# Hot-swap flash drive for servers

**Who and why**
- Data-centre staff replace drives while the server runs: from the front, by hand, without tools.
- The product is a 2.5 inch NVMe solid-state drive in its own bay carrier, with a handle and a release.
- 100,000 a year. Middle price: the flash costs most, so the mechanics must stay modest.

**Use**
- 6.4 TB usable, four PCIe lanes, U.3.
- The connector takes up to 60 N over its last 3 mm going in, and 25 N coming out. The handle does both, with at most 20 N.
- Locked until released by one finger, at most 10 N at the middle of the control.
- No side play in the bay.
- Activity, locate and fault lamps visible from the front.
- At most 200 g.

**Heat**
- 20 W while writing, with 1.1 l/s of air from front to rear, entering at 35 °C.
- Case at most 70 °C; pressure drop at most 50 Pa.

**Must fit**
- Drive: SFF-8201, 15 mm high, held by its M3 holes. SFF-8639 plug, placed to SFF-8223.
- Bay: 77 mm between side walls, 17.8 mm pitch; runners at most 15 mm high.
- One wall has a latch slot, 5 mm high at mid-height, starting 2.3 mm behind the cage's front rim.
- The drive's connector end sits 113.7 mm behind the rim, its plug centred 43.1 mm from the slotted wall.
- Four backplane spring contacts bring lamp power and data. Their field is 4.5 × 13 mm, 68 mm from that wall and 1.8 mm behind the connector end.
- Closed, the front stands at most 4 mm out of the rim.
- Shielding contacts along the front's top and bottom edges, at most 6 mm apart.

**Making**
- We assemble in-house. Suppliers cover machining, extrusion, moulding, casting, sheet metal, springs, circuit boards, plating and painting.

---

## What the bay leaves for a carrier

"Right" is the side of the latch slot. The drive is 69.85 mm wide in a 77 mm bay, so both sides together have 7.15 mm for structure, runners and play.

The connector sets the main load: 60 N in, with 20 N allowed at the handle. That needs at least 3:1 over the last 3 mm.

Heat sets the rest. The controller, eight flash chips and five DRAM chips take 7 + 8 × 1.1 + 5 × 0.4 = 17.8 W, and power conversion brings this to about 20 W. The air warms by 20 / (1.2 × 1005 × 0.0011) = 15 K, so it averages 42.5 °C and the case may be 27.5 K hotter.

| Choice | Taken | Alternative, and why it loses |
|---|---|---|
| Seating | Cam lever hooked in the slot | Straight push with a snap latch: the hand supplies all 60 N |
| Carrier | Steel U with plastic runners | Moulded tray: it needs plating to earth the front contacts to the drive |
| Thrust path | Post from bezel to drive | Through the frame's corner: about 167 of 205 MPa, see below |
| Case top | Fins | Flat: 0.014 m² on top and underside needs 20 / (0.014 × 27.5) = 52 W/m²K, where a gap of a few millimetres gives roughly 30 |

## Sixty newtons through a 2 mm post

The lever turns on a 2 mm pin. Its hook bears on the slot's front edge 7.8 mm from the pin, and the hand presses about 48 mm away. Over the last 25 degrees the hook draws the carrier in by 3.6 mm. The ratio is lowest at the start, 5.2:1. Hook and hand both push rearwards and share the 60 N, so the hand gives 60 / 6.2 = 10 N before friction. Just before shut, the tongue must also push the catch aside. Its spring holds it with 6.7 × 6 / 4.8 = 8.4 N, which takes 7 N up the 40 degree ramp. The hand then gives (60 × 7.8 + 7 × 51) / (48 + 7.8) = 15 N before friction.

The pin carries the full 60 N. If the frame took this, its right front corner would come near its limit. The hook's 4.6 mm slot leaves 9.8 mm of 0.6 mm steel there, but ends 1.2 mm short of the side wall, where the full 14.4 mm carries. The bezel's rear edge presses 2.4 mm from that wall: 60 × 2.4 / (14.4 × 0.6² / 6) = about 167 MPa as a cantilever, against the 205 MPa proof stress of 304. So a post on the bezel, beside the pin, passes through the frame's plate and pushes on the drive itself.

Unplugging pulls the other way and does use the corner. A square tooth on the lever's heel meets the cage's rim at 13 degrees and backs the carrier out by 6 mm at 50 degrees. Now the screws pull, 3.8 mm from the slot's far end: 25 × 3.8 / (9.8 × 0.6² / 6) = about 160 MPa in the corner. That leaves little below 205 MPa, and the notch at the slot's sharp corners isn't counted. It must be worked out before release, and the corners rounded or the steel thickened if it governs.

## A release that one finger can finish

A rocking button carries a catch that overlaps the lever's tongue by 0.95 mm. Pushed 20 degrees, it draws the catch back 1.6 mm, and its tail lands on the frame. The catch spring starts at 1.9 N/mm × 2.4 mm = 4.6 N, which makes about 3.5 N at the button's middle, rising to 5.5 N. Close to the hinge it is stiffer. A torsion spring then swings the lever out by 13 degrees, about 11 mm at its tip, until the heel meets the rim and the hand takes over.

## Getting 20 W out through the top

The controller and the flash face the finned case through soft pads, 1.5 mm thick in a 1.1 mm gap. The controller's pad costs 7 × 0.0011 / (3 × 0.017²) = 9 K. The tolerance stack can use 0.3 of the 0.4 mm squeeze.

Nineteen fins, 4.55 mm high, give the top about three times its flat area. Twelve vents in the frame's plate give 280 mm², so air passes at 1.1 l/s / 280 mm² = 3.9 m/s. The lever narrows to a 5 mm waist in front of ten of them, and a ramp in the case leads the air up into the fins.

## Play, shielding and lamps

The runners measure 75.6 mm across, and a 0.7 mm bulge on the right one is the bearing face. Two bowed springs on the left press the carrier against the slotted wall. Each is squeezed 1.7 mm at about 1.7 N/mm, so it gives 2.9 N.

Fourteen thin steel fingers at 5.08 mm pitch or closer line the top edge of the front, and fourteen the bottom. Two more touch the left wall. They are earthed through the frame and the drive screws.

A small board on the frame's rear tab meets the backplane's contacts. It is 6.2 mm wide: at 4.9 mm, the cable's end would cover 2.2 × 2.5 mm of it and two locating notches would cut into the field, so a backplane spring could land on the cable instead of its pad. The cable's joints are 1.5 mm long and lie beside the field, as do the two half-shears that set the board by its left corners. So 6.2 − 1.5 = 4.7 mm stays clear over the full 14 mm.

A flat cable under the left runner leads to the lamps, which shine through a light guide in the lever's window. They are green for activity, blue for locate and amber for fault, and sit with their driver chip on a board behind the guide. A light pipe from the rear would need about 100 mm of the same narrow side.

## Pieces for 100,000 a year

| Pieces | Material | Process, and what it asks |
|---|---|---|
| Drive body, cover | Aluminium A380 | Die-cast, seats and posts machined, painted; draft 1.5 to 3° |
| Bezel | Zinc | Die-cast, pin holes reamed in line, painted; 1° draft, cored screw holes |
| Frame | Stainless 304, 0.6 mm | Progressive die; 0.6 mm bend radius |
| Runners, button | PC-ABS V0 | Injection-moulded; even walls |
| Lever | PBT-GF30 V0 | Injection-moulded; one slide for the lamp window |
| Light guide | Clear PC | Injection-moulded, polished tool |
| Side springs, shielding springs | Hard stainless 301, 0.25, 0.1 and 0.05 mm | Blanked, bent on a multi-slide; bend radii at least four thicknesses |
| Lever spring, catch spring | Stainless 301 wire, 0.5 mm | Coiled |
| Three boards | FR4, 1.6 and 0.8 mm | Etched, populated, reflowed |
| Pads, label | Silicone, PET | Die-cut |

Bought parts are the plug, chips, lamps, flat cable, M2 thread-forming screws, 2 × 14 pins and M3 shoulder screws. The 1.2 mm shoulders pass through 1.1 mm of runner, so the screws clamp steel to the drive and never squeeze plastic.

## Order of assembly

1. Solder chips and plug to the main board. Stick the pads in the body, lay in board and cover, drive eight screws, add the label.
2. Fit lever, lever spring and button in the bezel, press in both pins, add the catch spring.
3. Fix the lamp boards and cable to the frame, the rear board pushed left against its two half-shears, and stake the light guide.
4. Hook on the top and bottom shielding springs, then screw on the bezel from inside the frame.
5. Lay on the side springs and the side shielding spring, and stake both runners. The stakes end flush in countersinks, because the drive passes with 0.075 mm a side.
6. Lay in the drive, slide it against the post and drive four screws.

## Check against the brief

| Target | Verdict |
|---|---|
| 6.4 TB | Met: 8 TB fitted, the rest is reserve |
| Four lanes, U.3 | To be tested |
| Handle at most 20 N | To be tested: 15 N in, 4 N out, before friction. Friction must first be added up, and the catch's ramp made gentler if the sum passes 20 N |
| 3 mm seating travel | Met: 3.6 mm |
| Locked; release at most 10 N | Met: 3.5 to 5.5 N at the middle, plus about 2 N of catch friction |
| No side play | Met: springs still squeezed at least 1.3 mm, even with the rear leaning as below |
| Lamps visible | To be tested: three lamps stand behind the light guide, which shows in the lever's window; whether their colours can be told apart there must be tried |
| No tools | Met: a finger works the button, a hand the lever |
| At most 200 g | Met: 178 g |
| Case at most 70 °C | To be tested: estimate 62 °C |
| At most 50 Pa | To be tested: estimate 41 Pa |
| SFF-8201 drive, plug position | Met: 69.85 × 100.2 × 14.85 mm; plug 38.3 + 4.8 = 43.1 mm off the slotted wall, its end 116.8 − 3.1 = 113.7 mm behind the rim |
| Bay and slot | Met as drawn: 76.3 mm over the bulge in 77 mm, front 15.4 mm high in the 17.8 mm pitch, hook 4 mm high in 5 mm. The runners are 15 mm high, right at the limit, so their drawing must allow no plus |
| Backplane contacts | To be tested: the contact board's clear 4.7 × 14 mm runs from 65.7 to 70.4 mm off the slotted wall and covers the field, which runs from 65.75 to 70.25 mm. Only 0.05 mm is spare on one side, so the tolerances must be summed, and board and tab widened if they need more. The cable's 2 mm bend round the tab ends right at the board's edge, and whether the short joints hold its spring-back must be tried |
| At most 4 mm out of the rim | Met: 3.1 mm |
| Shielding contacts at most 6 mm apart | Met: 5.08 mm |
| Modest cost | Not costed: needs suppliers' prices at 100,000 a year |

Weak spots, and what is still open:
- The slotted side has no shielding contact, because the hook works there; the brief asks for none.
- The side springs press behind the right runner's bulge, so until the plug centres it, the carrier's rear can lean up to 0.7 mm towards the slotted wall. The buyer must confirm that the backplane's connector gathers this.
- If the host closes the gap above the fins, the case estimate rises to about 70 °C, with nothing left below the limit. We still have to ask the buyer what gap the host keeps.
- The frame is 70.0 mm inside, so a drive at the standard's upper width, 70.1 mm, would spread it. The body's drawing must keep its painted width within the frame's.

design.py (build123d, millimetres) builds the pieces and their assembly, and ends with product, the parts list, where each made piece names the folder of its shop programs. Its other words: bodies: what moves as one, the first standing still; joins: how the copies of a body hold; joints: a tree, each at 0 in the pose drawn; after: joints that move first; holds_by: the pair that keeps a setting, or hand, or load; flexible: thin and springy; stops: copies that meet at the end of a range; springs: their two ends; order: each copy with the way it comes from, and how far; show: about six seconds of the product at work; stands: false if it is held, hung or bolted down; mounted: what a wall, door or bench holds; set: formed after fitting; part_of: the larger machine; yearly: how many are made in a year; spec: the ratings, loads, sizes and flows of such a product; tools: tool points with their payload. Part 1 of 2:

FILE: design.py
from math import copysign, cos, pi, radians, sin, tan

from build123d import *


# ---- The drive, in its own axes: X across, Y from the plug's end, Z up from the underside
DRIVE_W, DRIVE_L, DRIVE_H, DRIVE_R = 69.85, 100.2, 15, 4  # SFF-8201, 2.5 inch, 15 high
MOUNT_X, MOUNT_YS, MOUNT_Z = 61.72 / 2, (14, 90.6), 3  # SFF-8201: M3 from below and from the sides
MOUNTS = [(side * MOUNT_X, y) for side in (-1, 1) for y in MOUNT_YS]
MOUNT_R, CUTOUT_R, MOUNT_TAP, MOUNT_DRILL, SIDE_TAP = 2.3, 2.8, 5, 6, 4.3
COVER_Z, COVER_TOP, COVER_INSET, PANEL_DEPTH = 0.2, 1.4, 0.4, 0.2  # on the thickest board the cover still lies behind the mounting bosses
PANEL_W, PANEL_YS, PANEL_R = 55, (17, 67.2), 2.5
APRON_W, APRON_Y, APRON_R = 49.8, 12, 5.5
NOTCH_W, NOTCH_Y, PRY_X, PRY_R = 45.2, 7.7, -18.4, 0.7
LABEL_W, LABEL_Y, LABEL_T, LABEL_R = 7, 61.8, 0.1, 0.8
RIM_Z, CASE_WALL, DECK_Z, DECK_TOP, LIP_H = 1.6, 1.4, 9, 10.3, 1.4
OUTER_DRAFT, INNER_DRAFT = 1.5, 3
FIN_COUNT, FIN_PITCH, FIN_TIP, FIN_Y, FIN_TOP = 19, 3.75, 1, 1.5, 14.85  # cooling fins on top
RAMP_W, RAMP_Y, RAMP_Z = 54, 93, 7  # the deck falls toward the bezel, and leads the air from the vents into the fins
DRAM_Y, FLASH_YS = 42.8, (59.2, 83)
POSTS = [(side * n * FIN_PITCH, y) for side in (-1, 1) for n, y in ((8, 7.2), (5, DRAM_Y), (5, sum(FLASH_YS) / 2), (5, 94.8))]  # case screws, on both sides of each pad
POST_R, POST_DRILL, BOSS_R, BOSS_FLARE, SCREW_SEAT_Z, SCREW_HOLE = 2.4, 3.5, 2, 20, 9.4, 2.4
M2_PILOT, M2_HEAD_D, M2_HEAD_H, CASE_SCREW_L, BEZEL_SCREW_L = 1.8, 3.8, 1.1, 8, 5  # thread-forming screws (DIN 7500)
BOARD_Z, BOARD_T, BOARD_W, BOARD_YS, BOARD_HOLE = 4.4, 1.6, 65.2, (2.4, 97.8), 2.2
BOARD_TOP = BOARD_Z + BOARD_T
CONTROLLER, FLASH, DRAM = (19, 19, 1.7), (12, 18, 1.2), (7.5, 10.6, 1.2)  # ball-grid packages
CONTROLLER_AT = (-4.8, 25.8)
DRAM_AT = [(x, DRAM_Y) for x in (-25.8, -9.6, 0, 9.6, 25.8)]
FLASH_AT = [((n - 1.5) * 13.5, y) for y in FLASH_YS for n in range(4)]
PAD_T, PAD_GAP, PAD_R = 1.5, 1.1, 1  # thermal pads, squeezed by 0.4, of which the stack takes 0.3 at worst
CONTROLLER_PAD, FLASH_PAD = (17, 17), (50, 15)
PEDESTALS = [(CONTROLLER_AT, CONTROLLER_PAD, BOARD_TOP + CONTROLLER[2] + PAD_GAP), *[((0, y), FLASH_PAD, BOARD_TOP + FLASH[2] + PAD_GAP) for y in FLASH_YS]]

PLUG_X, TONGUE_Z, TONGUE_W, TONGUE_T = -4.8, 3.5, 33.43, 1.23  # SFF-8639 plug, placed by SFF-8223
PLUG_W, PLUG_Z, PLUG_YS, EAR_W = 43.8, 0.2, (0.3, 4.9, 7.1), 3.5
PLUG_TOP, PLUG_STEP = 5.6, 5.6  # up to its step it stands in a cut-out of the board
KEY_X, KEY_W, KEY_Z, WIDE_PITCH, FINE_PITCH = 5.08, 4.9, 1.75, 1.27, 0.8
ANCHOR_X, CONTACT_T, TAIL_YS = 21.2, 0.2, (9, 12)
ANCHOR_Y, ANCHOR_LEG, ANCHOR_HOLE = 7.8, 1.2, 1.4  # legs through the board take the mating force
WIDE_PINS = {**{f"P{n}": (2.5 - n) * WIDE_PITCH for n in range(1, 16)}, **{f"S{n}": (13.5 - n) * WIDE_PITCH for n in range(1, 8)}}
KEY_PINS = {f"E{n}": KEY_X + (3.5 - n) * FINE_PITCH for n in range(1, 7)}
LANE_PINS = {name: (19.5 - k) * FINE_PITCH for k, name in enumerate(
    [*(f"E{n}" for n in range(7, 17)), *(f"S{n}" for n in range(8, 29)), *(f"E{n}" for n in range(17, 26))])}  # far side of the tongue
FIRST_TO_MATE = "P3 P4 P5 P6 P7 P10 P12 P13 S1 S4 S7".split()

# ---- The carrier, in the product's axes: x across, y from the underside, z from the front to the plug
PLUG_END, MID = 116.8, DRIVE_H / 2
SCREW_ZS, SCREW_CLEAR = [PLUG_END - y for y in MOUNT_YS], 3.4
FRAME_T, FRAME_R, FRAME_Y, FRAME_IN, PLATE_Z, TAB_Z, TAB_END = 0.6, 0.6, 0.3, 35, 14.6, 117.2, -27.4
FRAME_OUT, PLATE_BACK, TAB_BACK = FRAME_IN + FRAME_T, PLATE_Z + FRAME_T, TAB_Z + FRAME_T
WALL_X, FRAME_CORNER = FRAME_IN + FRAME_T / 2, 2
FRAME_LINE = [(WALL_X - 0.8, 115.6), (WALL_X, 113.4), (WALL_X, PLATE_Z + FRAME_T / 2 + FRAME_CORNER), (WALL_X - FRAME_CORNER, PLATE_Z + FRAME_T / 2),
              (-WALL_X, PLATE_Z + FRAME_T / 2), (-WALL_X, TAB_Z + FRAME_T / 2), (TAB_END, TAB_Z + FRAME_T / 2)]
FLANGE_Y, FLANGE_XS, FLANGE_ZS, FLANGE_END = -0.4, (-33.6, -26.8), (19.6, 115.3), 117
FLANGE_HOLES, FLANGE_HOLE_D, LIP_Z, LIP_Y = [(-30.5, 29.3), (-30.5, 49.2)], 3, 15.7, 1.3
FRAME_NICKS, NICK_DEPTH = [(108.6, 109.6), (111.4, 112.4)], 1
VENT_W, VENT_PITCH, VENT_X, VENT_Y, VENT_LOW = 5, 6.2, -2.4, 1.5, 3.3  # two rows behind the lever's waist, and two low ones behind the button
VENTS = [((x, x + VENT_W), (y, y + VENT_W)) for x in (VENT_X + VENT_PITCH * n for n in range(5)) for y in (VENT_Y, DRIVE_H - VENT_Y - VENT_W)]
VENTS += [((x, x + VENT_W), (VENT_Y, VENT_Y + VENT_LOW)) for x in (-32, -32 + VENT_PITCH)]
WINDOW_X, WINDOW_UP, COLLAR_D, COLLAR_H = 31.4, 1.1, 1.9, 0.6
PEGS, PEG_D, PEG_HOLE, SINK_D = [(6.7, 20.2), (2.7, 64.2), (6.7, 108)], 2, 2.1, 2.8  # the rails' pegs, heat-staked flush in countersinks
SINK_DEPTH = (SINK_D - PEG_HOLE) / 2

RAIL_Y, RAIL_FLOOR, NOTCH_FLOOR, NOTCH_L, NOTCH_TOP, NOTCH_RAMP = 0, 1, 1.1, 7, 6.2, 1.8
SHOULDER_D, SHOULDER_L, SCREW_L, SCREW_HEAD = 4, NOTCH_FLOOR + 0.1, FRAME_T + 3, 5  # the screws' shoulders pass the rails and clamp the frame; SFF-8201 lets them in by 3
LEFT_RAIL_T, LEFT_RAIL_ZS, PRONG_YS, PRONG_Z = 2.4, (17.7, 117), ((RAIL_Y, 2.5), (11, DRIVE_H - RAIL_Y)), 11.2
REBATES, REBATE_Y = [(32, 48), (100, 104.5)], 12.5
RIGHT_RAIL_T, RIGHT_RAIL_ZS, BULGE_ZS, BULGE = 2, (11.8, 116.2), (30, 53), 0.7
BOW_ZS, BOW_Y, BOW_W, BOW_T, BOW_SLOT, BOW_SLOPE, BOW_RADII = (46.8, 81.6), 6, 3.4, 0.25, 27, 33, (1, 25, 1)
BOW_SPAN, BOW_FOOT, BOW_SLIDE = 29, 1, 1
BOW_LINE = [(-BOW_SPAN / 2 - BOW_FOOT, 0), (-BOW_SPAN / 2, 0), (0, BOW_SPAN / 2 * tan(radians(BOW_SLOPE))), (BOW_SPAN / 2, 0), (BOW_SPAN / 2 + BOW_FOOT, 0)]

EMI_T, EMI_R, EMI_X, FINGER_PITCH = 0.1, 0.4, -1.05, 5.08  # the fingers give 0.4
FINGERS = [(-31.7, 2.6), *[((n - 5.5) * FINGER_PITCH, 3.1) for n in range(12)], (31.7, 2.6)]  # middle and width
BAND_ZS = (5.6, 11.3)
CLIP_XS, CLIP_W, CLIP_ROOM = (-27.4, -7.6, 7.6, 27.4), 2, 0.5  # the band's clips go round the bezel's rear edge; a second strip lies on top
RIB_Z, RIB_L, RIB_W, RIB_H = 8.3, 5.2, 0.5, 0.12
CLIP_LINE = [(1.7, 12.9), (1.48, PLATE_Z - EMI_T / 2), (0.22, PLATE_Z - EMI_T / 2)]
FINGER_LINE = [CLIP_LINE[-1], (-0.5, 4.2), (-1.55, 4.2), (-1.55, 12.7), (0.05, PLATE_BACK + EMI_T / 2), (0.9, PLATE_BACK + EMI_T / 2)]
SIDE_YS, SIDE_W, SIDE_T, SIDE_ROOT = (3, 7.4), 3, 0.05, 18.2
SIDE_LINE = [(-FRAME_OUT - SIDE_T / 2, 21.8), (-FRAME_OUT - SIDE_T / 2, 17.4), (-38.8, 14.6), (-40.1, 11.7), (-37.1, 5.3)]

BEZEL_XS, BEZEL_Y, NECK_XS, FACE_Z, STEP_Z, SHOULDER_Z = (-37.9, 35.3), -0.2, (-34, 33.1), 0.5, 3.5, 11
BLOCK_X, RECESS_Z, SEAT_XS, SEAT_Y, CHEEK_R, BEZEL_DRAFT = -21.7, 2.7, (-35.9, 33.4), 0.1, 3.9, 1
RIM_STEP, RIM_STEP_ZS = 0.15, (4.8, 7)
ROOM_Y, ROOM_XS, FACE_T, BACK_T, WEB_X, WEB_T = 1.4, (-36.1, 34), 1.2, 1.5, -3.6, 1.4
LAMP_ROOM_X, HUB_ROOM_X, HUB_ROOM_Z, CHEEK_Y = -17.9, 27.8, 9.8, 2.15
BEZEL_SCREWS, BEZEL_HOLE = [(-15.9, 3.3), (30.3, 3.3), (30.3, DRIVE_H - 3.3)], 2.2  # from inside the frame, clear of its tab and lip
THRUST_X, THRUST_D = 29.4, 2  # a post beside the lever's pin passes the plate, and seats the plug by pushing on the drive itself
THRUST_Z = PLUG_END - DRIVE_L + (MID - THRUST_D / 2 - RIM_Z) * tan(radians(OUTER_DRAFT))
PIN_D, PIN_L, PIN_SEAT, PIN_BORE, KNUCKLE_R, KNUCKLE_HALF = 2, 14, 1.97, 2.2, 2.1, 5.25

# The lever and the button, each about its pin: X as x, Y as z, Z along the pin
LEVER_AT, LEVER_OPEN, LEVER_FRONT, LEVER_BACK, LEVER_DRAFT = (30.5, 6), 50, -5.8, -3.6, 0.5
LEVER_TIP, HEEL_X, LEVER_HALF, BAR_HALF, BAR_XS, HOOK_HALF, HOOK_SLOT = -50.8, 6.7, 6.9, 2.5, (-35, -31.5, -7.5, -3.7), 2, 4.6
HOOK = [(5.2, LEVER_BACK), (6.5, -0.6), (10.4, -0.6), (9, 4.35), (3.5, 2.2)]
HEEL_TOOTH = [(5.5, LEVER_FRONT), (8.1, LEVER_FRONT), (8.1, -4.8), (5.5, -4.3)]  # from 13 degrees its tip pushes square on the rim, 1.2 past the rail
HOOK_STOP_X, OVERTRAVEL = 32.1, 0.3  # the bezel's shoulder that the open lever meets; degrees past shut, for the catch to drop in
TONGUE = [(-50.4, LEVER_BACK - 0.6), (-46.4, LEVER_BACK - 0.6), (-46.4, -1.1), (-50.4, -0.4), (-51.5, -1.7), (-51.5, -2.1), (-50.4, -2.1)]
RING_X, RING_D, RING_MOUTH = -10.8, 9.2, 10.5
COLLAR_R, COLLAR_LEAD, COLLAR_TOP, RIB_HALF, RIB_TOP, HUB_TOP = 5.6, 7, -1, 1.2, 0.5, 2.6
BUTTON_XS, BUTTON_HALF, BUTTON_DISH = (-32.8, -23.5), 5, 0.5
BUTTON_AT, BUTTON_PUSH, BUTTON_T, TAIL_T = (-20.8, 8.2), 20, 1.8, 2.2
SPRING_X, SPRING_Z, SPRING_D, SPRING_WIRE, SPRING_COILS, SPRING_FREE = -26.4, 5.5, 4, 0.5, 7, 11.5  # catch spring
COIL_R, COIL_WIRE, COIL_PITCH, COIL_TURNS, COIL_LEGS, COIL_LEAN, COIL_PRELOAD = 2.55, 0.5, 0.6, 4, (6.2, 3.8), (8, 12), 75  # lever spring

LENS_D, LENS_Z, GUIDE_Z, GUIDE_T = 7.8, 0.7, 12.3, 1.2  # light guide
LEGS, LEG_D, STUD_D, STUD_HOLE, HEAD_D, HEAD_H = [(4.4, -4), (4.4, 4), (-5.6, 0.3)], 2.2, 1.3, 1.5, 2.4, 0.5  # about the lens; their studs pass board and plate
SMALL_BOARD_T, CONTACT_XS, CONTACT_YS, CONTACT_LAP = 0.8, (-33.6, TAB_END), (0.5, 14.5), 1.5  # the cable's lap lies beside the backplane springs' field
PILOTS, PILOT_D, PILOT_H = [(-32.65, y) for y in (1.3, DRIVE_H - 1.3)], 1, 0.35  # half-shears on the tab set the contact board by its left corners
LED, LED_XS, DRIVER, DRIVER_Y = (0.8, 1.6, 0.6), (-1.5, 0, 1.5), (2, 2, 0.6), 4.4  # lamps and their driver on the indicator board, about the lens
LAMP_XS, LAMP_W, LAMP_NOTCH = (-7.5, 6.1), 11.4, (-2.7, -1.8)  # indicator board, about the lens
FLEX_Y, FLEX_W, FLEX_T, FLEX_LAP, FLEX_PITCH, FLEX_WAYS = 11.7, 2.5, 0.15, 2.2, 0.5, ("+3V3", "GND", "SDA", "SCL")  # flat cable
WAY_YS = [FLEX_Y - MID + (n - 1.5) * FLEX_PITCH for n in range(len(FLEX_WAYS))]
FLEX_X, FLEX_ZS, FLEX_R = -FRAME_OUT - FLEX_T / 2, (PLATE_Z - SMALL_BOARD_T - FLEX_T / 2, TAB_BACK + SMALL_BOARD_T + FLEX_T / 2), 2
FLEX_LINE = [(RING_X + LAMP_XS[0] + FLEX_LAP, FLEX_ZS[0]), (FLEX_X, FLEX_ZS[0]), (FLEX_X, FLEX_ZS[1]), (CONTACT_XS[0] + CONTACT_LAP, FLEX_ZS[1])]


def box(xs, ys, zs, mode=Mode.ADD):
    """A block between two limits on each axis."""
    with Locations((min(xs), min(ys), min(zs))):
        return Box(*(abs(b - a) for a, b in (xs, ys, zs)), align=Align.MIN, mode=mode)


def patch(xs, ys, radius=0, mode=Mode.ADD):
    """A rectangle between two limits on each axis."""
    sizes = [abs(b - a) for a, b in (xs, ys)]
    with Locations((sum(xs) / 2, sum(ys) / 2)):
        return RectangleRounded(*sizes, radius, mode=mode) if radius else Rectangle(*sizes, mode=mode)


def across(y):
    """The mirror image of y about the carrier's middle, with y."""
    return y, DRIVE_H - y


def strip(points, thickness, *radii):
    """The section of bent strip, from the corners of its middle line and the inside radius of all bends, or of each."""
    middle = [radius + thickness / 2 for radius in radii]
    with BuildSketch() as section:
        with BuildLine():
            FilletPolyline(*points, radius=middle if len(middle) > 1 else middle[0])
        trace(line_width=thickness)
    return section.sketch


def mount_pads(radius):
    """From each mounting hole out past the side."""
    with BuildSketch() as pads:
        with Locations(*[(x + copysign(radius, x), y) for x, y in MOUNTS]):
            SlotCenterToCenter(2 * radius, 2 * radius)
    return pads.sketch


def plug_opening():
    with BuildPart() as opening:
        with BuildSketch(Plane.XY.offset(RIM_Z)):
            patch((PLUG_X - NOTCH_W / 2, PLUG_X + NOTCH_W / 2), (-2, 4))
        extrude(amount=PLUG_TOP + 0.6 - RIM_Z, taper=INNER_DRAFT)
    return opening.part


def air_ramp(under=0):
    """What the deck's ramp takes away; with under, so much more at its floor and sides."""
    with BuildPart() as ramp:
        with BuildSketch(Plane.XY.offset(RAMP_Z - under)):
            patch((-RAMP_W / 2 - under, RAMP_W / 2 + under), (RAMP_Y - 2, DRIVE_L + 1))
        extrude(amount=DECK_TOP - RAMP_Z + under, taper=-10)
        split(bisect_by=Plane((0, DRIVE_L, RAMP_Z - under), z_dir=(0, DECK_TOP - RAMP_Z, DRIVE_L - RAMP_Y)))
    return ramp.part


def make_body(stock=0):
    """The finned case; with stock, as it is cast."""
    with BuildPart() as envelope:
        with BuildSketch(Plane.XY.offset(RIM_Z)) as rim:
            patch((-DRIVE_W / 2, DRIVE_W / 2), (0, DRIVE_L), DRIVE_R)
        extrude(amount=DECK_TOP - RIM_Z, taper=OUTER_DRAFT)
        add(air_ramp(), mode=Mode.SUBTRACT)
        with BuildSketch(Plane.XY.offset(SCREW_SEAT_Z)), Locations(POSTS):  # the screws' seats stand out of the ramp
            Circle(POST_R - 0.2)
        extrude(amount=RAMP_Z - SCREW_SEAT_Z, taper=-INNER_DRAFT)
    with BuildPart() as room:
        with BuildSketch(Plane.XY.offset(RIM_Z)):
            offset(rim.sketch_local, -CASE_WALL)
        extrude(amount=DECK_Z - RIM_Z, taper=INNER_DRAFT)
        with BuildSketch(Plane.XY.offset(RIM_Z)):
            add(mount_pads(MOUNT_R))
        extrude(amount=DECK_Z, taper=-INNER_DRAFT, mode=Mode.SUBTRACT)
        fillet(room.edges(Select.NEW).filter_by(lambda edge: edge.bounding_box().size.Z > 1), 0.8)
        fillet(room.edges().group_by(Axis.Z)[-1], 0.6)
        add(air_ramp(under=CASE_WALL), mode=Mode.SUBTRACT)
        fillet(room.edges(Select.NEW).filter_by(Axis.X).sort_by(Axis.Z)[0], 0.6)
        for at, (w, l), z in PEDESTALS:
            with BuildSketch(Plane.XY.offset(z - stock)), Locations(at):
                RectangleRounded(w + 1, l + 1, 1.5)
            extrude(amount=DECK_Z - z + stock, taper=-10, mode=Mode.SUBTRACT)
        with BuildSketch(Plane.XY.offset(BOARD_TOP - stock)), Locations(POSTS):  # the board's seats
            Circle(BOSS_R - stock * tan(radians(BOSS_FLARE)))
        extrude(amount=DECK_TOP - BOARD_TOP, taper=-BOSS_FLARE, mode=Mode.SUBTRACT)
    with BuildPart() as bosses:
        with BuildSketch(Plane.XY.offset(RIM_Z)):
            add(rim.sketch_local & mount_pads(MOUNT_R))
        extrude(amount=-RIM_Z, taper=OUTER_DRAFT)
    with BuildPart() as fins:
        with BuildSketch(Plane.XY.offset(DECK_TOP)):  # their block, cut back round the screws
            patch((0.4 - DRIVE_W / 2, DRIVE_W / 2 - 0.4), (FIN_Y, RAMP_Y - 0.2), 2.5)
            with Locations(POSTS):
                Rectangle(FIN_PITCH, 7, mode=Mode.SUBTRACT)
        extrude(amount=FIN_TOP - DECK_TOP, taper=OUTER_DRAFT)
        with BuildSketch(Plane.XZ) as grooves:
            with Locations((0, DECK_TOP)), GridLocations(FIN_PITCH, 0, FIN_COUNT - 1, 1):
                Trapezoid(FIN_PITCH - FIN_TIP, FIN_TOP - DECK_TOP, 90 - INNER_DRAFT, rotation=180, align=(Align.CENTER, Align.MAX))
            fillet(grooves.vertices().group_by(Axis.Y)[0], 0.6)
        extrude(amount=-DRIVE_L, mode=Mode.SUBTRACT)
    with BuildPart() as body:
        add([envelope.part, fins.part])
        add([room.part, plug_opening()], mode=Mode.SUBTRACT)
        add(bosses.part)
        with BuildSketch(Plane.XY.offset(SCREW_SEAT_Z)), Locations(POSTS):
            Circle(POST_R - 0.2)
        extrude(amount=DECK_TOP - SCREW_SEAT_Z + 0.3, taper=-INNER_DRAFT, mode=Mode.SUBTRACT)
        if not stock:
            with Locations(POSTS):
                Cylinder(SCREW_HOLE / 2, 2 * DRIVE_H, mode=Mode.SUBTRACT)
            for x, y in MOUNTS:  # M3; each side hole ends in the hole from below
                with Locations(Plane((x, y, 0), z_dir=(0, 0, -1))):
                    CounterSinkHole(1.5, 1.7, MOUNT_TAP, 90)
                    Hole(1.25, MOUNT_DRILL)
                with Locations(Plane((copysign(DRIVE_W / 2, x), y, MOUNT_Z), z_dir=(x, 0, 0))):
                    Hole(1.5, SIDE_TAP)
                    Hole(1.25, SIDE_TAP + 0.8)
    return body.part

def make_cover(stock=0):
    """With stock, as it is cast. Its posts are faced bare, and earth it on the board's rings."""
    with BuildPart() as cover:
        with BuildSketch(Plane.XY.offset(COVER_TOP)) as outline:
            patch((COVER_INSET - DRIVE_W / 2, DRIVE_W / 2 - COVER_INSET), (COVER_INSET, DRIVE_L - COVER_INSET), DRIVE_R)
        extrude(amount=COVER_Z - COVER_TOP, taper=INNER_DRAFT)
        fillet(cover.edges().group_by(Axis.Z)[0], 0.4)
        with BuildSketch(Plane.XY.offset(COVER_TOP)):  # a lip sets it in the body and laps the seam
            lip = offset(outline.sketch_local, COVER_INSET - CASE_WALL - 0.2)
            offset(lip, -1.2, mode=Mode.SUBTRACT)
        extrude(amount=LIP_H, taper=INNER_DRAFT)
        with BuildSketch(Plane.XY.offset(COVER_TOP)), Locations(POSTS):
            Circle(POST_R)
        extrude(amount=BOARD_Z + stock - COVER_TOP, taper=INNER_DRAFT)
        with BuildSketch(Plane.XY.offset(COVER_Z)):
            patch((-PANEL_W / 2, PANEL_W / 2), PANEL_YS, PANEL_R)
            patch((PLUG_X - APRON_W / 2, PLUG_X + APRON_W / 2), (-APRON_Y, APRON_Y), APRON_R)
        extrude(amount=PANEL_DEPTH, taper=45, mode=Mode.SUBTRACT)
        with BuildSketch(Plane.XY.offset(COVER_TOP)):
            patch((PLUG_X - NOTCH_W / 2, PLUG_X + NOTCH_W / 2), (-NOTCH_Y, NOTCH_Y), 1.2)
            add(mount_pads(CUTOUT_R))
            with Locations((PRY_X, DRIVE_L - COVER_INSET - 0.2)):
                Circle(PRY_R)
        extrude(amount=LIP_H + 0.1, both=True, taper=-INNER_DRAFT, mode=Mode.SUBTRACT)
        if not stock:
            with Locations(*[(x, y, BOARD_Z) for x, y in POSTS]):
                Hole(M2_PILOT / 2, POST_DRILL)
    return cover.part


def board_outline():
    with BuildSketch() as outline:
        patch((-BOARD_W / 2, BOARD_W / 2), BOARD_YS)
        patch((PLUG_X - NOTCH_W / 2, PLUG_X + NOTCH_W / 2), (0, PLUG_STEP + 0.4), mode=Mode.SUBTRACT)
        with Locations(MOUNTS):
            Rectangle(6, 6, mode=Mode.SUBTRACT)
        fillet(outline.vertices(), 1.3)
    return outline.sketch


def make_main_board():
    with BuildPart() as board:
        extrude(board_outline(), BOARD_T, dir=(0, 0, 1))
        with Locations(POSTS):
            Hole(BOARD_HOLE / 2)
        with Locations(*[(PLUG_X + x, ANCHOR_Y) for x in (-ANCHOR_X, ANCHOR_X)]):
            Hole(ANCHOR_HOLE / 2)
    return board.part


def make_slab(w, l, t, radius=0):
    """A chip, a pad or the label."""
    with BuildPart() as slab:
        with BuildSketch():
            patch((-w / 2, w / 2), (-l / 2, l / 2), radius)
        extrude(amount=t)
    return slab.part


def make_plug_contacts():
    """68 gold-plated blades, each with its solder tail; ground and precharge reach furthest."""
    near, far = TONGUE_Z - TONGUE_T / 2, TONGUE_Z + TONGUE_T / 2 - CONTACT_T
    rows = [(WIDE_PINS, 0.9, near - 0.02, TAIL_YS[1]), (KEY_PINS, 0.5, KEY_Z - 0.02, TAIL_YS[1]), (LANE_PINS, 0.5, far + 0.02, TAIL_YS[0])]
    blades = []
    for pins, width, z, tail in rows:
        for name, x in pins.items():
            tip = PLUG_YS[0] + (0.3 if name in FIRST_TO_MATE or name in KEY_PINS else 0.8)
            rise = tail - 0.8
            with BuildPart() as blade:
                with BuildSketch(Plane.YZ.offset(x)):
                    patch((tip, rise + CONTACT_T), (z, z + CONTACT_T))
                    patch((rise, rise + CONTACT_T), (z, BOARD_Z))
                    patch((rise, tail + 0.8), (BOARD_Z - CONTACT_T, BOARD_Z))
                extrude(amount=width / 2, both=True)
            blades.append(blade.part.solid())
    return Compound(blades)


def make_plug_anchor():
    with BuildPart() as anchor:
        with BuildSketch(Plane.YZ):
            patch((1, 5.4), (PLUG_Z - 0.02, 2))
            patch((4.4, ANCHOR_Y + 1.5), (1.7, BOARD_Z))
            patch((ANCHOR_Y - ANCHOR_LEG / 2, ANCHOR_Y + ANCHOR_LEG / 2), (BOARD_Z, BOARD_TOP + 0.6))
        extrude(amount=0.2, both=True)
    return anchor.part


def make_plug():
    tip, root, back = PLUG_YS
    with BuildPart() as plug:
        with BuildSketch(Plane.XY.offset(PLUG_Z)) as plan:
            patch((-PLUG_W / 2, PLUG_W / 2), (tip, back))
            patch((EAR_W - PLUG_W / 2, PLUG_W / 2 - EAR_W), (0, root), mode=Mode.SUBTRACT)
            chamfer(plan.vertices(), 0.6)
        extrude(amount=PLUG_TOP - PLUG_Z)
        box((-PLUG_W, PLUG_W), (PLUG_STEP, back), (BOARD_Z, PLUG_TOP), Mode.SUBTRACT)
        with BuildSketch(Plane.YZ):  # guide slots in the ears
            patch((0, root - 0.6), (TONGUE_Z - 1, TONGUE_Z + 1))
        extrude(amount=PLUG_W / 2 - EAR_W + 1.7, both=True, mode=Mode.SUBTRACT)
        box((-TONGUE_W / 2, TONGUE_W / 2), (tip, root), (TONGUE_Z - TONGUE_T / 2, TONGUE_Z + TONGUE_T / 2))
        box((KEY_X - KEY_W / 2, KEY_X + KEY_W / 2), (tip, root), (KEY_Z, TONGUE_Z))
        chamfer([e for e in plug.edges().filter_by(Axis.X).group_by(Axis.Y)[0] if e.length > EAR_W], 0.2)
        add(make_plug_contacts(), mode=Mode.SUBTRACT)
        for x in (-ANCHOR_X, ANCHOR_X):
            box((x - 0.5, x + 0.5), (2, 4.2), (0, 1.2), Mode.SUBTRACT)
            add(Pos(x, 0, 0) * make_plug_anchor(), mode=Mode.SUBTRACT)
    return plug.part


def make_frame():
    with BuildPart() as frame:
        with BuildSketch(Plane.XZ.offset(-FRAME_Y)):
            add(strip(FRAME_LINE, FRAME_T, FRAME_R))
        extrude(amount=2 * FRAME_Y - DRIVE_H)
        level = FLANGE_Y - FRAME_T / 2
        with BuildSketch(Plane.XY.offset(FLANGE_ZS[0])):  # the flange under the drive
            add(strip([(-WALL_X, 2), (-WALL_X, level), (FLANGE_XS[1], level)], FRAME_T, FRAME_R))
        extrude(amount=FLANGE_ZS[1] - FLANGE_ZS[0])
        with BuildSketch(Plane.YZ.offset(FLANGE_XS[0])):  # its ends, the front one turned up
            add(strip([(level, FLANGE_END), (level, LIP_Z + FRAME_T / 2), (LIP_Y, LIP_Z + FRAME_T / 2)], FRAME_T, FRAME_R))
        extrude(amount=FLANGE_XS[1] - FLANGE_XS[0])
        with BuildSketch(Plane.XZ), Locations(FLANGE_HOLES):
            Circle(FLANGE_HOLE_D / 2)
        extrude(amount=2, mode=Mode.SUBTRACT)
        with BuildSketch(Plane.YZ):
            with Locations(*[(MOUNT_Z, z) for z in SCREW_ZS]):
                Circle(SCREW_CLEAR / 2)
        extrude(amount=FRAME_OUT, both=True, mode=Mode.SUBTRACT)
        with Locations(*[Plane((side * FRAME_IN, y, z), z_dir=(-side, 0, 0)) for side in (-1, 1) for y, z in PEGS]):
            CounterSinkHole(PEG_HOLE / 2, SINK_D / 2, FRAME_T, 90)
        for z, mode in ((TAB_BACK, Mode.ADD), (TAB_Z, Mode.SUBTRACT)):
            with BuildSketch(Plane.XY.offset(z)), Locations(PILOTS):
                Circle(PILOT_D / 2)
            extrude(amount=PILOT_H, mode=mode)
        for zs in FRAME_NICKS:
            box((0, FRAME_OUT), (0, FRAME_Y + NICK_DEPTH), zs, Mode.SUBTRACT)
        with BuildSketch(Plane.XZ.offset(-MID)):  # the hook swings through the corner
            patch((WINDOW_X, FRAME_LINE[3][0]), (PLATE_Z, PLATE_BACK + 0.5))
            with Locations(Location(FRAME_LINE[3], 45)):
                patch((-1, WINDOW_UP), (-1, 1))
        extrude(amount=HOOK_SLOT / 2, both=True, mode=Mode.SUBTRACT)
        with Locations((SPRING_X, MID, PLATE_Z)):  # a collar seats the catch spring
            Cylinder((COLLAR_D + FRAME_T) / 2, COLLAR_H, align=(Align.CENTER, Align.CENTER, Align.MAX))
        with BuildSketch(Plane.XY.offset(PLATE_BACK)):
            for xs, ys in VENTS:
                patch(xs, ys, 0.5)
            with Locations(*BEZEL_SCREWS, (THRUST_X, MID)):
                Circle(BEZEL_HOLE / 2)
            with Locations((RING_X, MID)), Locations(LEGS):
                Circle(STUD_HOLE / 2)
            with Locations((SPRING_X, MID)):
                Circle(COLLAR_D / 2)
        extrude(amount=-2, mode=Mode.SUBTRACT)
    return frame.part


def rail_fixings(thickness, staked):
    """What both rails have, for the right one: the pegs, and the room of the screws."""
    floor = FRAME_OUT + NOTCH_FLOOR
    with BuildPart() as head:
        with BuildSketch(Plane.YZ.offset(FRAME_IN)), Locations(PEGS):
            Circle(SINK_D / 2)
        extrude(amount=SINK_DEPTH, taper=45)
    melted = head.part.volume / (len(PEGS) * pi * PEG_D**2 / 4)  # the length of peg that fills a countersink
    with BuildPart() as pegs:
        with BuildSketch(Plane.YZ.offset(floor)), Locations(PEGS):
            Circle(PEG_D / 2)
        extrude(amount=FRAME_IN + SINK_DEPTH - floor - (0 if staked else melted))
        if staked:
            add(head.part)
    with BuildPart() as notches:
        with BuildSketch(Plane.YZ.offset(floor)):
            for z in SCREW_ZS:
                patch((-NOTCH_TOP, NOTCH_TOP), (z - NOTCH_L / 2, z + NOTCH_L / 2), 3)
        extrude(amount=thickness, taper=-3)
        with BuildSketch(Plane.XZ), Locations(*[(floor, z + NOTCH_L / 2) for z in SCREW_ZS]):  # a ramp at the lower edge
            Polygon((0, -1), (thickness, -1), (thickness, thickness * NOTCH_RAMP / (thickness - NOTCH_FLOOR)), (0, 0), align=None)
        extrude(amount=MOUNT_Z / 2, both=True)
        with BuildSketch(Plane.YZ.offset(FRAME_IN)), Locations(*[(MOUNT_Z, z) for z in SCREW_ZS]):
            SlotCenterToCenter(0.5, SHOULDER_D + 0.1, rotation=90)
        extrude(amount=thickness)
    return pegs.part, notches.part


def make_left_rail(staked=True):
    inner, outer = -FRAME_OUT, -FRAME_OUT - LEFT_RAIL_T
    pegs, notches = (mirror(part, Plane.YZ) for part in rail_fixings(LEFT_RAIL_T, staked))
    with BuildPart() as rail:
        with BuildSketch(Plane.YZ.offset(inner - RAIL_FLOOR)) as side:
            patch(across(RAIL_Y), LEFT_RAIL_ZS, 0.5)
            for ys in PRONG_YS:  # on both sides of the side fingers
                patch(ys, (PRONG_Z, LEFT_RAIL_ZS[0] + 1))
            for z in BOW_ZS:
                patch((BOW_Y - BOW_W / 2 - 0.3, BOW_Y + BOW_W / 2 + 0.3), (z - BOW_SLOT / 2, z + BOW_SLOT / 2), 0.6, Mode.SUBTRACT)
        extrude(amount=RAIL_FLOOR - LEFT_RAIL_T, taper=1)
        extrude(side.sketch, RAIL_FLOOR, taper=1)
        box((outer, outer + 0.8), (0, DRIVE_H), (0, LEFT_RAIL_ZS[0] - 0.5), Mode.SUBTRACT)
        for zs in REBATES:
            box((outer, outer + 0.6), (REBATE_Y, DRIVE_H), zs, Mode.SUBTRACT)
        reach = BOW_SPAN / 2 + BOW_FOOT + BOW_SLIDE
        for z in BOW_ZS:  # the bows' feet slide and tilt under the rail
            box((inner - RAIL_FLOOR, inner), (BOW_Y - BOW_W / 2 - 0.3, BOW_Y + BOW_W / 2 + 0.3), (z - reach, z + reach), Mode.SUBTRACT)
        for depth, start in ((SIDE_T + 0.15, PRONG_Z), (0.8, LEFT_RAIL_ZS[0] + 0.8)):  # the side fingers rock under a bridge
            box((inner - depth, inner), (SIDE_YS[0] - 0.2, SIDE_YS[1] + SIDE_W + 0.2), (start, SIDE_LINE[0][1] + 0.2), Mode.SUBTRACT)
        box((inner - FLEX_T - 0.2, inner), (FLEX_Y - FLEX_W / 2 - 0.25, FLEX_Y + FLEX_W / 2 + 0.25), (0, TAB_BACK), Mode.SUBTRACT)
        add(pegs)
        add(notches, mode=Mode.SUBTRACT)
    return rail.part


def bulged(x):
    """The right rail's bulge along the line x: the carrier bears on the cage there."""
    start, end = BULGE_ZS
    return Spline((x, start), (x + BULGE, (start + end) / 2), (x, end), tangents=((0, 1), (0, 1)))


def make_right_rail(staked=True):
    (front, rear), inner, outer = RIGHT_RAIL_ZS, FRAME_OUT, FRAME_OUT + RIGHT_RAIL_T
    corner, heel = FRAME_LINE[2][1], NECK_XS[1] + 0.3
    pegs, notches = rail_fixings(RIGHT_RAIL_T, staked)
    with BuildPart() as rail:
        with BuildSketch(Plane.XZ):
            with BuildLine():
                Polyline((inner, BULGE_ZS[1]), (inner, rear), (outer - 0.2, rear), (outer, rear - 3), (outer, BULGE_ZS[1]))
                Polyline((inner, BULGE_ZS[0]), (inner, corner - 0.3), (heel, front + 0.8), (heel, front), (outer - 2.1, front),
                         (outer - 0.8, front + 1.2), (outer - 0.3, corner), (outer, corner + 5), (outer, BULGE_ZS[0]))
                bulged(inner)
                bulged(outer)
            make_face()
        extrude(amount=2 * DRIVE_H, both=True)
        with BuildSketch(Plane.YZ.offset(inner + RAIL_FLOOR)):
            patch(across(RAIL_Y), (0, 2 * rear))
            patch(across(MID - HOOK_SLOT / 2), (0, corner), mode=Mode.SUBTRACT)
        extrude(amount=4, both=True, taper=1, mode=Mode.INTERSECT)
        add(pegs)
        add(notches, mode=Mode.SUBTRACT)
    return rail.part


def make_side_spring():
    """A bow on two flat feet."""
    with BuildPart() as spring:
        with BuildSketch():
            add(strip(BOW_LINE, BOW_T, *BOW_RADII))
        extrude(amount=BOW_W / 2, both=True)
    return spring.part


def make_finger_strip():
    """14 fingers, folded back over their band, which rocks on four clips; the fingers' ends slide behind the frame's plate."""
    half, top, section = FINGERS[-1][0] + FINGERS[-1][1] / 2, FINGER_LINE[2][0], strip(CLIP_LINE + FINGER_LINE[1:], EMI_T, EMI_R)
    with BuildSketch() as behind_band:
        patch((-0.2, 2), (BAND_ZS[1], PLATE_Z + EMI_T))
    with BuildPart() as fingers:
        with BuildSketch(Plane.YZ):
            add(section)
            patch((top + 0.5, 1), BAND_ZS, mode=Mode.INTERSECT)
        extrude(amount=half, both=True)
        for x, wide in FINGERS:
            with BuildSketch(Plane.YZ.offset(x - wide / 2)):
                add(section)
                add(behind_band.sketch, mode=Mode.SUBTRACT)
            extrude(amount=wide)
        for x in CLIP_XS:
            with BuildSketch(Plane.YZ.offset(x)):
                add(section & behind_band.sketch)
            extrude(amount=CLIP_W / 2, both=True)
        for y, mode in ((top - EMI_T / 2, Mode.ADD), (top + EMI_T / 2, Mode.SUBTRACT)):  # ribs
            with BuildSketch(Plane.XZ.offset(-y)), Locations(*[(x, RIB_Z) for x, _ in FINGERS[1:-1]]):
                SlotOverall(RIB_L + 2 * RIB_H, RIB_W + 2 * RIB_H, rotation=90)
            extrude(amount=RIB_H, taper=45, mode=mode)
    return fingers.part


def make_side_fingers():
    with BuildPart() as fingers:
        with BuildSketch(Plane.XZ.offset(-SIDE_YS[0])):
            add(strip(SIDE_LINE, SIDE_T, EMI_R))
        extrude(amount=SIDE_YS[0] - SIDE_YS[1] - SIDE_W)
        with BuildSketch(Plane.YZ):
            patch((SIDE_YS[0] + SIDE_W, SIDE_YS[1]), (0, SIDE_ROOT))
            with Locations(PEGS[0]):
                Circle(PEG_HOLE / 2)
        extrude(amount=-50, mode=Mode.SUBTRACT)
    return fingers.part


def bezel_front():
    """What lies in front of the bezel, seen from below: the lever's recess, round the cheeks of its pivot."""
    x, z = LEVER_AT
    with BuildSketch() as recess:
        patch((BLOCK_X, 50), (-5, RECESS_Z), 1.5)
        Polygon((x, 0), (50, 0), (50, z + 2), (BEZEL_XS[1], z + 2), (x + CHEEK_R - 0.1, z), (x, z), align=None)
        with Locations(LEVER_AT):
            Circle(CHEEK_R, mode=Mode.SUBTRACT)
    return recess.sketch

def bezel_rooms():
    """The button's room, open to the rear, and those of lamp, air and hub, open to the front."""
    border = Plane((LAMP_ROOM_X, 0, PLATE_Z), z_dir=(1, 0, -tan(radians(4))))
    screw_x, screw_y = BEZEL_SCREWS[0]
    with BuildPart() as rear:
        with BuildSketch(Plane.XY.offset(PLATE_Z)):
            patch((ROOM_XS[0], RING_X), across(ROOM_Y), 0.5)
        extrude(amount=FACE_Z + FACE_T - PLATE_Z, taper=BEZEL_DRAFT)
        with BuildSketch(Plane.XY.offset(BUTTON_AT[1] + 2.5)):  # the cheeks of the button's pin
            for ys in zip(across(0), across(CHEEK_Y - 0.1)):
                patch((BUTTON_AT[0] - 2.4, RING_X), ys, 0.5)
        extrude(amount=-BUTTON_AT[1] - 2.5, taper=-BEZEL_DRAFT, mode=Mode.SUBTRACT)
        split(bisect_by=border, keep=Keep.BOTTOM)
    with BuildPart() as front:
        with BuildSketch(Plane.XY.offset(PLATE_Z)):
            patch((BLOCK_X, WEB_X - WEB_T / 2), across(ROOM_Y), 0.5)
            patch((WEB_X + WEB_T / 2, HUB_ROOM_X), across(ROOM_Y), 0.4)
        extrude(amount=-PLATE_Z, taper=-BEZEL_DRAFT)
        with BuildSketch(Plane.XY.offset(HUB_ROOM_Z)):  # the left screw's boss
            patch((BLOCK_X - 2, screw_x + 1.9), (-2, screw_y + 1.9), 1.9)
        extrude(amount=PLATE_Z - HUB_ROOM_Z, taper=-BEZEL_DRAFT, mode=Mode.SUBTRACT)
        split(bisect_by=border)
        heel_z = LEVER_AT[1] + 1.6
        for xs, y, z in (((HUB_ROOM_X - 1, ROOM_XS[1]), CHEEK_Y, HUB_ROOM_Z),
                         ((HOOK_STOP_X, 40), CHEEK_Y - (HUB_ROOM_Z - heel_z) * tan(radians(BEZEL_DRAFT)), heel_z),  # open toward the heel
                         ((HUB_ROOM_X - 1, HOOK_STOP_X + 1), MID - HOOK_SLOT / 2, PLATE_Z - BACK_T)):  # between the right screws' bosses
            with BuildSketch(Plane.XY.offset(z)):
                patch(xs, across(y), 0.5)
            extrude(amount=-z, taper=-BEZEL_DRAFT)
        with BuildSketch(Plane.XY.offset(PLATE_Z)):  # the hook's slot
            patch((HOOK_STOP_X, 40), across(MID - HOOK_SLOT / 2))
        extrude(amount=LEVER_AT[1] - PLATE_Z, taper=-3)
        with BuildSketch(Plane.XY.offset(LEVER_AT[1] + RIB_TOP + 0.4)):  # a vee in the web centres the lever by its rib
            patch((WEB_X - WEB_T, WEB_X + WEB_T), across(MID - RIB_HALF - 0.2))
        extrude(amount=-LEVER_AT[1], taper=-12)
    return rear.part, front.part


def make_bezel(drilled=True):
    rear_room, front_room = bezel_rooms()
    with BuildPart() as bezel:
        with BuildSketch(Plane.XY.offset(STEP_Z)):
            patch((BEZEL_XS[0], BLOCK_X), across(BEZEL_Y))
        extrude(amount=FACE_Z - STEP_Z, taper=BEZEL_DRAFT)
        chamfer(bezel.edges().group_by(Axis.Z)[0].sort_by(Axis.X)[:3], 0.8)
        rims = [(xs, y, z) for xs, step in zip(zip(BEZEL_XS, SEAT_XS), RIM_STEP_ZS) for y, z in ((BEZEL_Y, step), (BEZEL_Y + RIM_STEP, SHOULDER_Z))]  # at both ends of the fingers' seat
        for xs, y, z in (*rims, (BEZEL_XS, SEAT_Y, SHOULDER_Z), (NECK_XS, SEAT_Y, PLATE_Z), ((BLOCK_X - 1, BEZEL_XS[1]), SEAT_Y, FACE_Z + 0.8)):
            with BuildSketch(Plane.XY.offset(STEP_Z)):
                patch(xs, across(y))
            extrude(amount=z - STEP_Z, taper=BEZEL_DRAFT)
        with BuildSketch(Plane.XZ.offset(1)):
            add(bezel_front())
        extrude(amount=-DRIVE_H - 2, mode=Mode.SUBTRACT)
        add(rear_room, mode=Mode.SUBTRACT)
        add(front_room, mode=Mode.SUBTRACT)
        for z, flare in ((FACE_Z + FACE_T, 3), (FACE_Z + BUTTON_DISH, 45)):  # the button's window, and its dished rim
            with BuildSketch(Plane.XY.offset(z)):
                patch((BUTTON_XS[0] - 1.2, BUTTON_XS[1] + 0.3), across(MID - BUTTON_HALF - 0.3), 0.8)
            extrude(amount=FACE_Z - z, taper=-flare, mode=Mode.SUBTRACT)
        with BuildSketch(Plane.XY.offset(STEP_Z)):  # the side fingers slide in pockets
            for y in SIDE_YS:
                patch((-40, BEZEL_XS[0] + 0.8), (y - 0.3, y + SIDE_W + 0.3), 0.3)
        extrude(amount=SHOULDER_Z, taper=-BEZEL_DRAFT, mode=Mode.SUBTRACT)
        with BuildSketch(Plane.XY.offset(PLATE_Z - CLIP_ROOM)):  # notches for the fingers' clips
            with Locations(*[(EMI_X + x, y) for x in CLIP_XS for y in across(0)]):
                Rectangle(CLIP_W + 0.3, 2 * ROOM_Y + 1)
        extrude(amount=CLIP_ROOM, taper=-10, mode=Mode.SUBTRACT)
        with BuildSketch(Plane.XY.offset(PLATE_Z)), Locations(BEZEL_SCREWS):
            Circle(M2_PILOT / 2)
        extrude(amount=HUB_ROOM_Z - PLATE_Z, taper=0.5, mode=Mode.SUBTRACT)
        with BuildSketch(Plane.XY.offset(PLATE_Z)), Locations((THRUST_X, MID)):
            Circle(THRUST_D / 2)
        extrude(amount=THRUST_Z - PLATE_Z, taper=2)
        if drilled:
            with BuildSketch(Plane.XZ.offset(1)), Locations(LEVER_AT, BUTTON_AT):
                Circle(PIN_SEAT / 2)
            extrude(amount=-DRIVE_H - 2, mode=Mode.SUBTRACT)
    return bezel.part


def pin_bore():
    """Through a knuckle, with a lead-in for the pin at each end."""
    with BuildPart() as bore:
        with BuildSketch(Plane.XZ):
            Polygon((0, 0), (PIN_BORE / 2, 0), (PIN_BORE / 2, KNUCKLE_HALF - 0.3), (PIN_BORE / 2 + 0.3, KNUCKLE_HALF), (0, KNUCKLE_HALF), align=None)
        revolve()
        mirror(about=Plane.XY)
    return bore.part


def lamp_window(reach=1):
    ring, bevel = RING_X - LEVER_AT[0], (RING_MOUTH - RING_D) / 2 - 0.1
    with BuildPart() as window:
        with BuildSketch():
            Polygon((ring, LEVER_FRONT - reach), (ring + RING_MOUTH / 2, LEVER_FRONT - reach), (ring + RING_MOUTH / 2, LEVER_FRONT),
                    (ring + RING_MOUTH / 2 - bevel, LEVER_FRONT + bevel), (ring + RING_D / 2, COLLAR_TOP), (ring, COLLAR_TOP), align=None)
        revolve(axis=Axis((ring, 0, 0), (0, 1, 0)))
    return window.part


def make_lever():
    ring = RING_X - LEVER_AT[0]
    with BuildPart() as lever:
        with BuildSketch() as side:  # the front plate, with a groove near its tip and the heel
            Polygon((LEVER_TIP, LEVER_FRONT), (LEVER_TIP + 1.9, LEVER_FRONT), (LEVER_TIP + 2.3, LEVER_FRONT + 0.4), (LEVER_TIP + 2.7, LEVER_FRONT),
                    (HEEL_X, LEVER_FRONT), (HEEL_X, LEVER_FRONT + 0.3), (HOOK[0][0], LEVER_BACK), (LEVER_TIP + 0.5, LEVER_BACK), (LEVER_TIP, LEVER_BACK - 0.5), align=None)
            Circle(CHEEK_R + 0.3, mode=Mode.SUBTRACT)
        extrude(amount=LEVER_HALF, both=True, taper=LEVER_DRAFT)
        with BuildSketch(Plane.XZ.offset(-LEVER_BACK)) as front:  # its waist lets the air in
            halves = (LEVER_HALF, LEVER_HALF, BAR_HALF, BAR_HALF, LEVER_HALF, LEVER_HALF)
            edge = list(zip((LEVER_TIP - 5, *BAR_XS, HEEL_X + 5), halves))
            Polygon(*[(x, -half) for x, half in edge], *edge[::-1], align=None)
            fillet(front.vertices().sort_by(Axis.X)[2:-2], 2)
        plan = extrude(amount=LEVER_BACK - LEVER_FRONT, mode=Mode.PRIVATE)
        add(plan.chamfer(0.6, None, plan.edges().group_by(Axis.Y)[0]), mode=Mode.INTERSECT)
        with BuildSketch(Plane.XZ), Locations(*[(LEVER_TIP + 2.3, way * LEVER_HALF) for way in (-1, 1)]):  # the groove runs round the sides
            RegularPolygon(0.4, 4)
        extrude(amount=-LEVER_FRONT, mode=Mode.SUBTRACT)
        with BuildSketch() as hub:
            Polygon(*HOOK, (0, HUB_TOP), (-3, HUB_TOP), (-4.5, LEVER_BACK), (-3, LEVER_BACK - 0.9), (3, LEVER_BACK - 0.9), align=None)
            fillet(hub.vertices().sort_by(Axis.X)[-2:], 0.9)
            Polygon(*TONGUE, align=None)
            Polygon(*HEEL_TOOTH, align=None)
        extrude(amount=HOOK_HALF, both=True, taper=LEVER_DRAFT)
        with BuildSketch():  # a rib, deepest at the hub
            Polygon((ring, LEVER_BACK - 0.3), (-3, LEVER_BACK - 0.3), (-3, HUB_TOP), (-12, HUB_TOP), (-27, RIB_TOP), (ring + COLLAR_R + 0.6, RIB_TOP),
                    (ring + COLLAR_R - 0.6, COLLAR_TOP), (ring, COLLAR_TOP), align=None)
        extrude(amount=RIB_HALF, both=True)
        for way in (-1, 1):  # the hook is cored from both sides
            with BuildSketch(Plane.XY.offset(way * HOOK_HALF)):
                Polygon((4.5, 0.9), (8.3, 0.9), (8.3, 4.6), (4.5, 3.4), align=None)
            extrude(amount=-way * 0.9, taper=5, mode=Mode.SUBTRACT)
        with BuildSketch():
            Circle(KNUCKLE_R)
        extrude(amount=KNUCKLE_HALF, both=True, taper=LEVER_DRAFT)
        add(pin_bore(), mode=Mode.SUBTRACT)
        with BuildSketch(Plane.XZ.offset(-LEVER_BACK + 0.3)), Locations((ring, 0)):
            Circle(COLLAR_R)
        extrude(amount=LEVER_BACK - 0.3 - COLLAR_TOP, taper=COLLAR_LEAD)
        add(lamp_window(), mode=Mode.SUBTRACT)
    return lever.part


def make_button():
    """A rocker: pushed in, it draws its catch off the lever's tongue, until its tail meets the frame."""
    left, right = (x - BUTTON_AT[0] for x in BUTTON_XS)
    front, rest, seat = (z - BUTTON_AT[1] for z in (0, FACE_Z + FACE_T, SPRING_Z))
    push = radians(BUTTON_PUSH)
    tail = [(x, (PLATE_Z - BUTTON_AT[1] + x * sin(push)) / cos(push)) for x in (left + TAIL_T, left)]  # lands flat
    with BuildPart() as button:
        with BuildSketch():
            patch((left, right), (front, front + BUTTON_T), 0.3)
        extrude(amount=BUTTON_HALF, both=True, taper=1)
        with BuildSketch():
            Polygon((left, rest), (-0.5, rest), (0.75, -4.8), (0.75, -4.4), (-0.5, -4.4), (-0.5, 0), (-2, 0), (-3.4, seat), (left + TAIL_T, seat), *tail, align=None)
            patch((left + TAIL_T, -2.4), (front + BUTTON_T + 0.2, seat - 1.6), 0.5, Mode.SUBTRACT)
        extrude(amount=HOOK_HALF, both=True, taper=1)
        with Locations((SPRING_X - BUTTON_AT[0], seat - 0.2, 0)):
            Cone(SPRING_D / 2 - SPRING_WIRE - 0.1, 1, 1.8, align=(Align.CENTER, Align.CENTER, Align.MIN), rotation=(-90, 0, 0))
        with BuildSketch():
            Circle(KNUCKLE_R)
        extrude(amount=KNUCKLE_HALF, both=True, taper=LEVER_DRAFT)
        add(pin_bore(), mode=Mode.SUBTRACT)
    return button.part


def make_catch_spring():
    with BuildPart() as spring:
        with BuildSketch():
            Circle(SPRING_D / 2)
            Circle(SPRING_D / 2 - SPRING_WIRE, mode=Mode.SUBTRACT)
        extrude(amount=PLATE_Z - SPRING_Z)
    return spring.part


def lever_spring_path():
    """From the leg on the lever's back, round the knuckle, to the leg on the bezel's wall."""
    turns = COIL_TURNS + (90 - COIL_LEAN[0] - COIL_LEAN[1]) / 360
    coil = Rot(0, 0, COIL_LEAN[0] - 90) * Edge.make_helix(COIL_PITCH, COIL_PITCH * turns, COIL_R, (0, 0, HOOK_HALF + 0.45))
    start, end = coil @ 0, coil @ 1
    into, out = (Vector(way.X, way.Y).normalized() for way in (coil % 0, coil % 1))
    return Wire([Edge.make_line(start - into * COIL_LEGS[0], start), coil, Edge.make_line(end, end + out * COIL_LEGS[1])]), turns


def make_lever_spring():
    path, _ = lever_spring_path()
    with BuildPart() as spring:
        with BuildSketch(Plane(path @ 0, z_dir=path % 0)):
            Circle(COIL_WIRE / 2)
        sweep(path=path)
    return spring.part


def lamp_outline(inset=0):
    """The indicator board, about the lens, with a corner cut out for the bezel's boss."""
    with BuildSketch() as outline:
        patch((LAMP_XS[0] + inset, LAMP_XS[1] - inset), (inset - LAMP_W / 2, LAMP_W / 2 - inset))
        patch((LAMP_XS[0], LAMP_NOTCH[0] + inset), (-LAMP_W, LAMP_NOTCH[1] + inset), mode=Mode.SUBTRACT)
        fillet(outline.vertices(), 0.6)
    return outline.sketch


def make_light_guide(staked=True):
    """A clear cup that shows in the lever's window; its legs clamp the indicator board to the frame's plate."""
    board_z = PLATE_Z - SMALL_BOARD_T
    with BuildPart() as guide:
        with BuildSketch(Plane.XY.offset(GUIDE_Z)):
            add(lamp_outline(inset=0.3))
        extrude(amount=-GUIDE_T, taper=1)
        for z, d, mode in ((LENS_Z, LENS_D, Mode.ADD), (LENS_Z + GUIDE_T, LENS_D - 2 * GUIDE_T, Mode.SUBTRACT)):
            with BuildSketch(Plane.XY.offset(z)):
                Circle(d / 2)
            extrude(amount=GUIDE_Z - z, taper=-0.7, mode=mode)
        fillet(guide.edges().group_by(Axis.Z)[0], 0.6)
        with BuildSketch(Plane.XY.offset(GUIDE_Z)), Locations(LEGS):
            Circle(LEG_D / 2)
        extrude(amount=board_z - GUIDE_Z, taper=1)
        with BuildSketch(Plane.XY.offset(board_z)), Locations(LEGS):
            Circle(STUD_D / 2)
        extrude(amount=PLATE_BACK - board_z + (0 if staked else HEAD_H * (HEAD_D / STUD_D) ** 2))
        if staked:
            with BuildSketch(Plane.XY.offset(PLATE_BACK)), Locations(LEGS):
                Circle(HEAD_D / 2)
            extrude(amount=HEAD_H)
    return guide.part


def make_indicator_board():
    """It lies face down on the plate, so that its Y runs against the product's y."""
    with BuildPart() as board:
        with BuildSketch():
            add(mirror(lamp_outline(), Plane.XZ, mode=Mode.PRIVATE))
            with Locations(*[(x, -y) for x, y in LEGS]):
                Circle(STUD_HOLE / 2, mode=Mode.SUBTRACT)
        extrude(amount=SMALL_BOARD_T, dir=(0, 0, 1))
    return board.part


def make_contact_board():
    middle = sum(CONTACT_XS) / 2
    with BuildPart() as board:
        with BuildSketch():
            RectangleRounded(CONTACT_XS[1] - CONTACT_XS[0], CONTACT_YS[1] - CONTACT_YS[0], 0.6)
            for x, y in PILOTS:  # the left corners are cut out round the half-shears
                way = copysign(1, y - MID)
                patch((x - 2 - middle, x + PILOT_D / 2 + 0.05 - middle), (y - MID - way * (PILOT_D / 2 + 0.1), y - MID + way * 2), 0.5, Mode.SUBTRACT)
        extrude(amount=SMALL_BOARD_T)
    return board.part


def make_flat_cable():
    with BuildPart() as cable:
        with BuildSketch(Plane.XZ.offset(-FLEX_Y)):
            add(strip(FLEX_LINE, FLEX_T, FLEX_R))
        extrude(amount=FLEX_W / 2, both=True)
    return cable.part


def star(radius):
    """The section of a screw's star recess."""
    with BuildSketch() as recess:
        Circle(radius)
        with PolarLocations(radius, 6):
            Circle(radius / 3)
    return recess.sketch
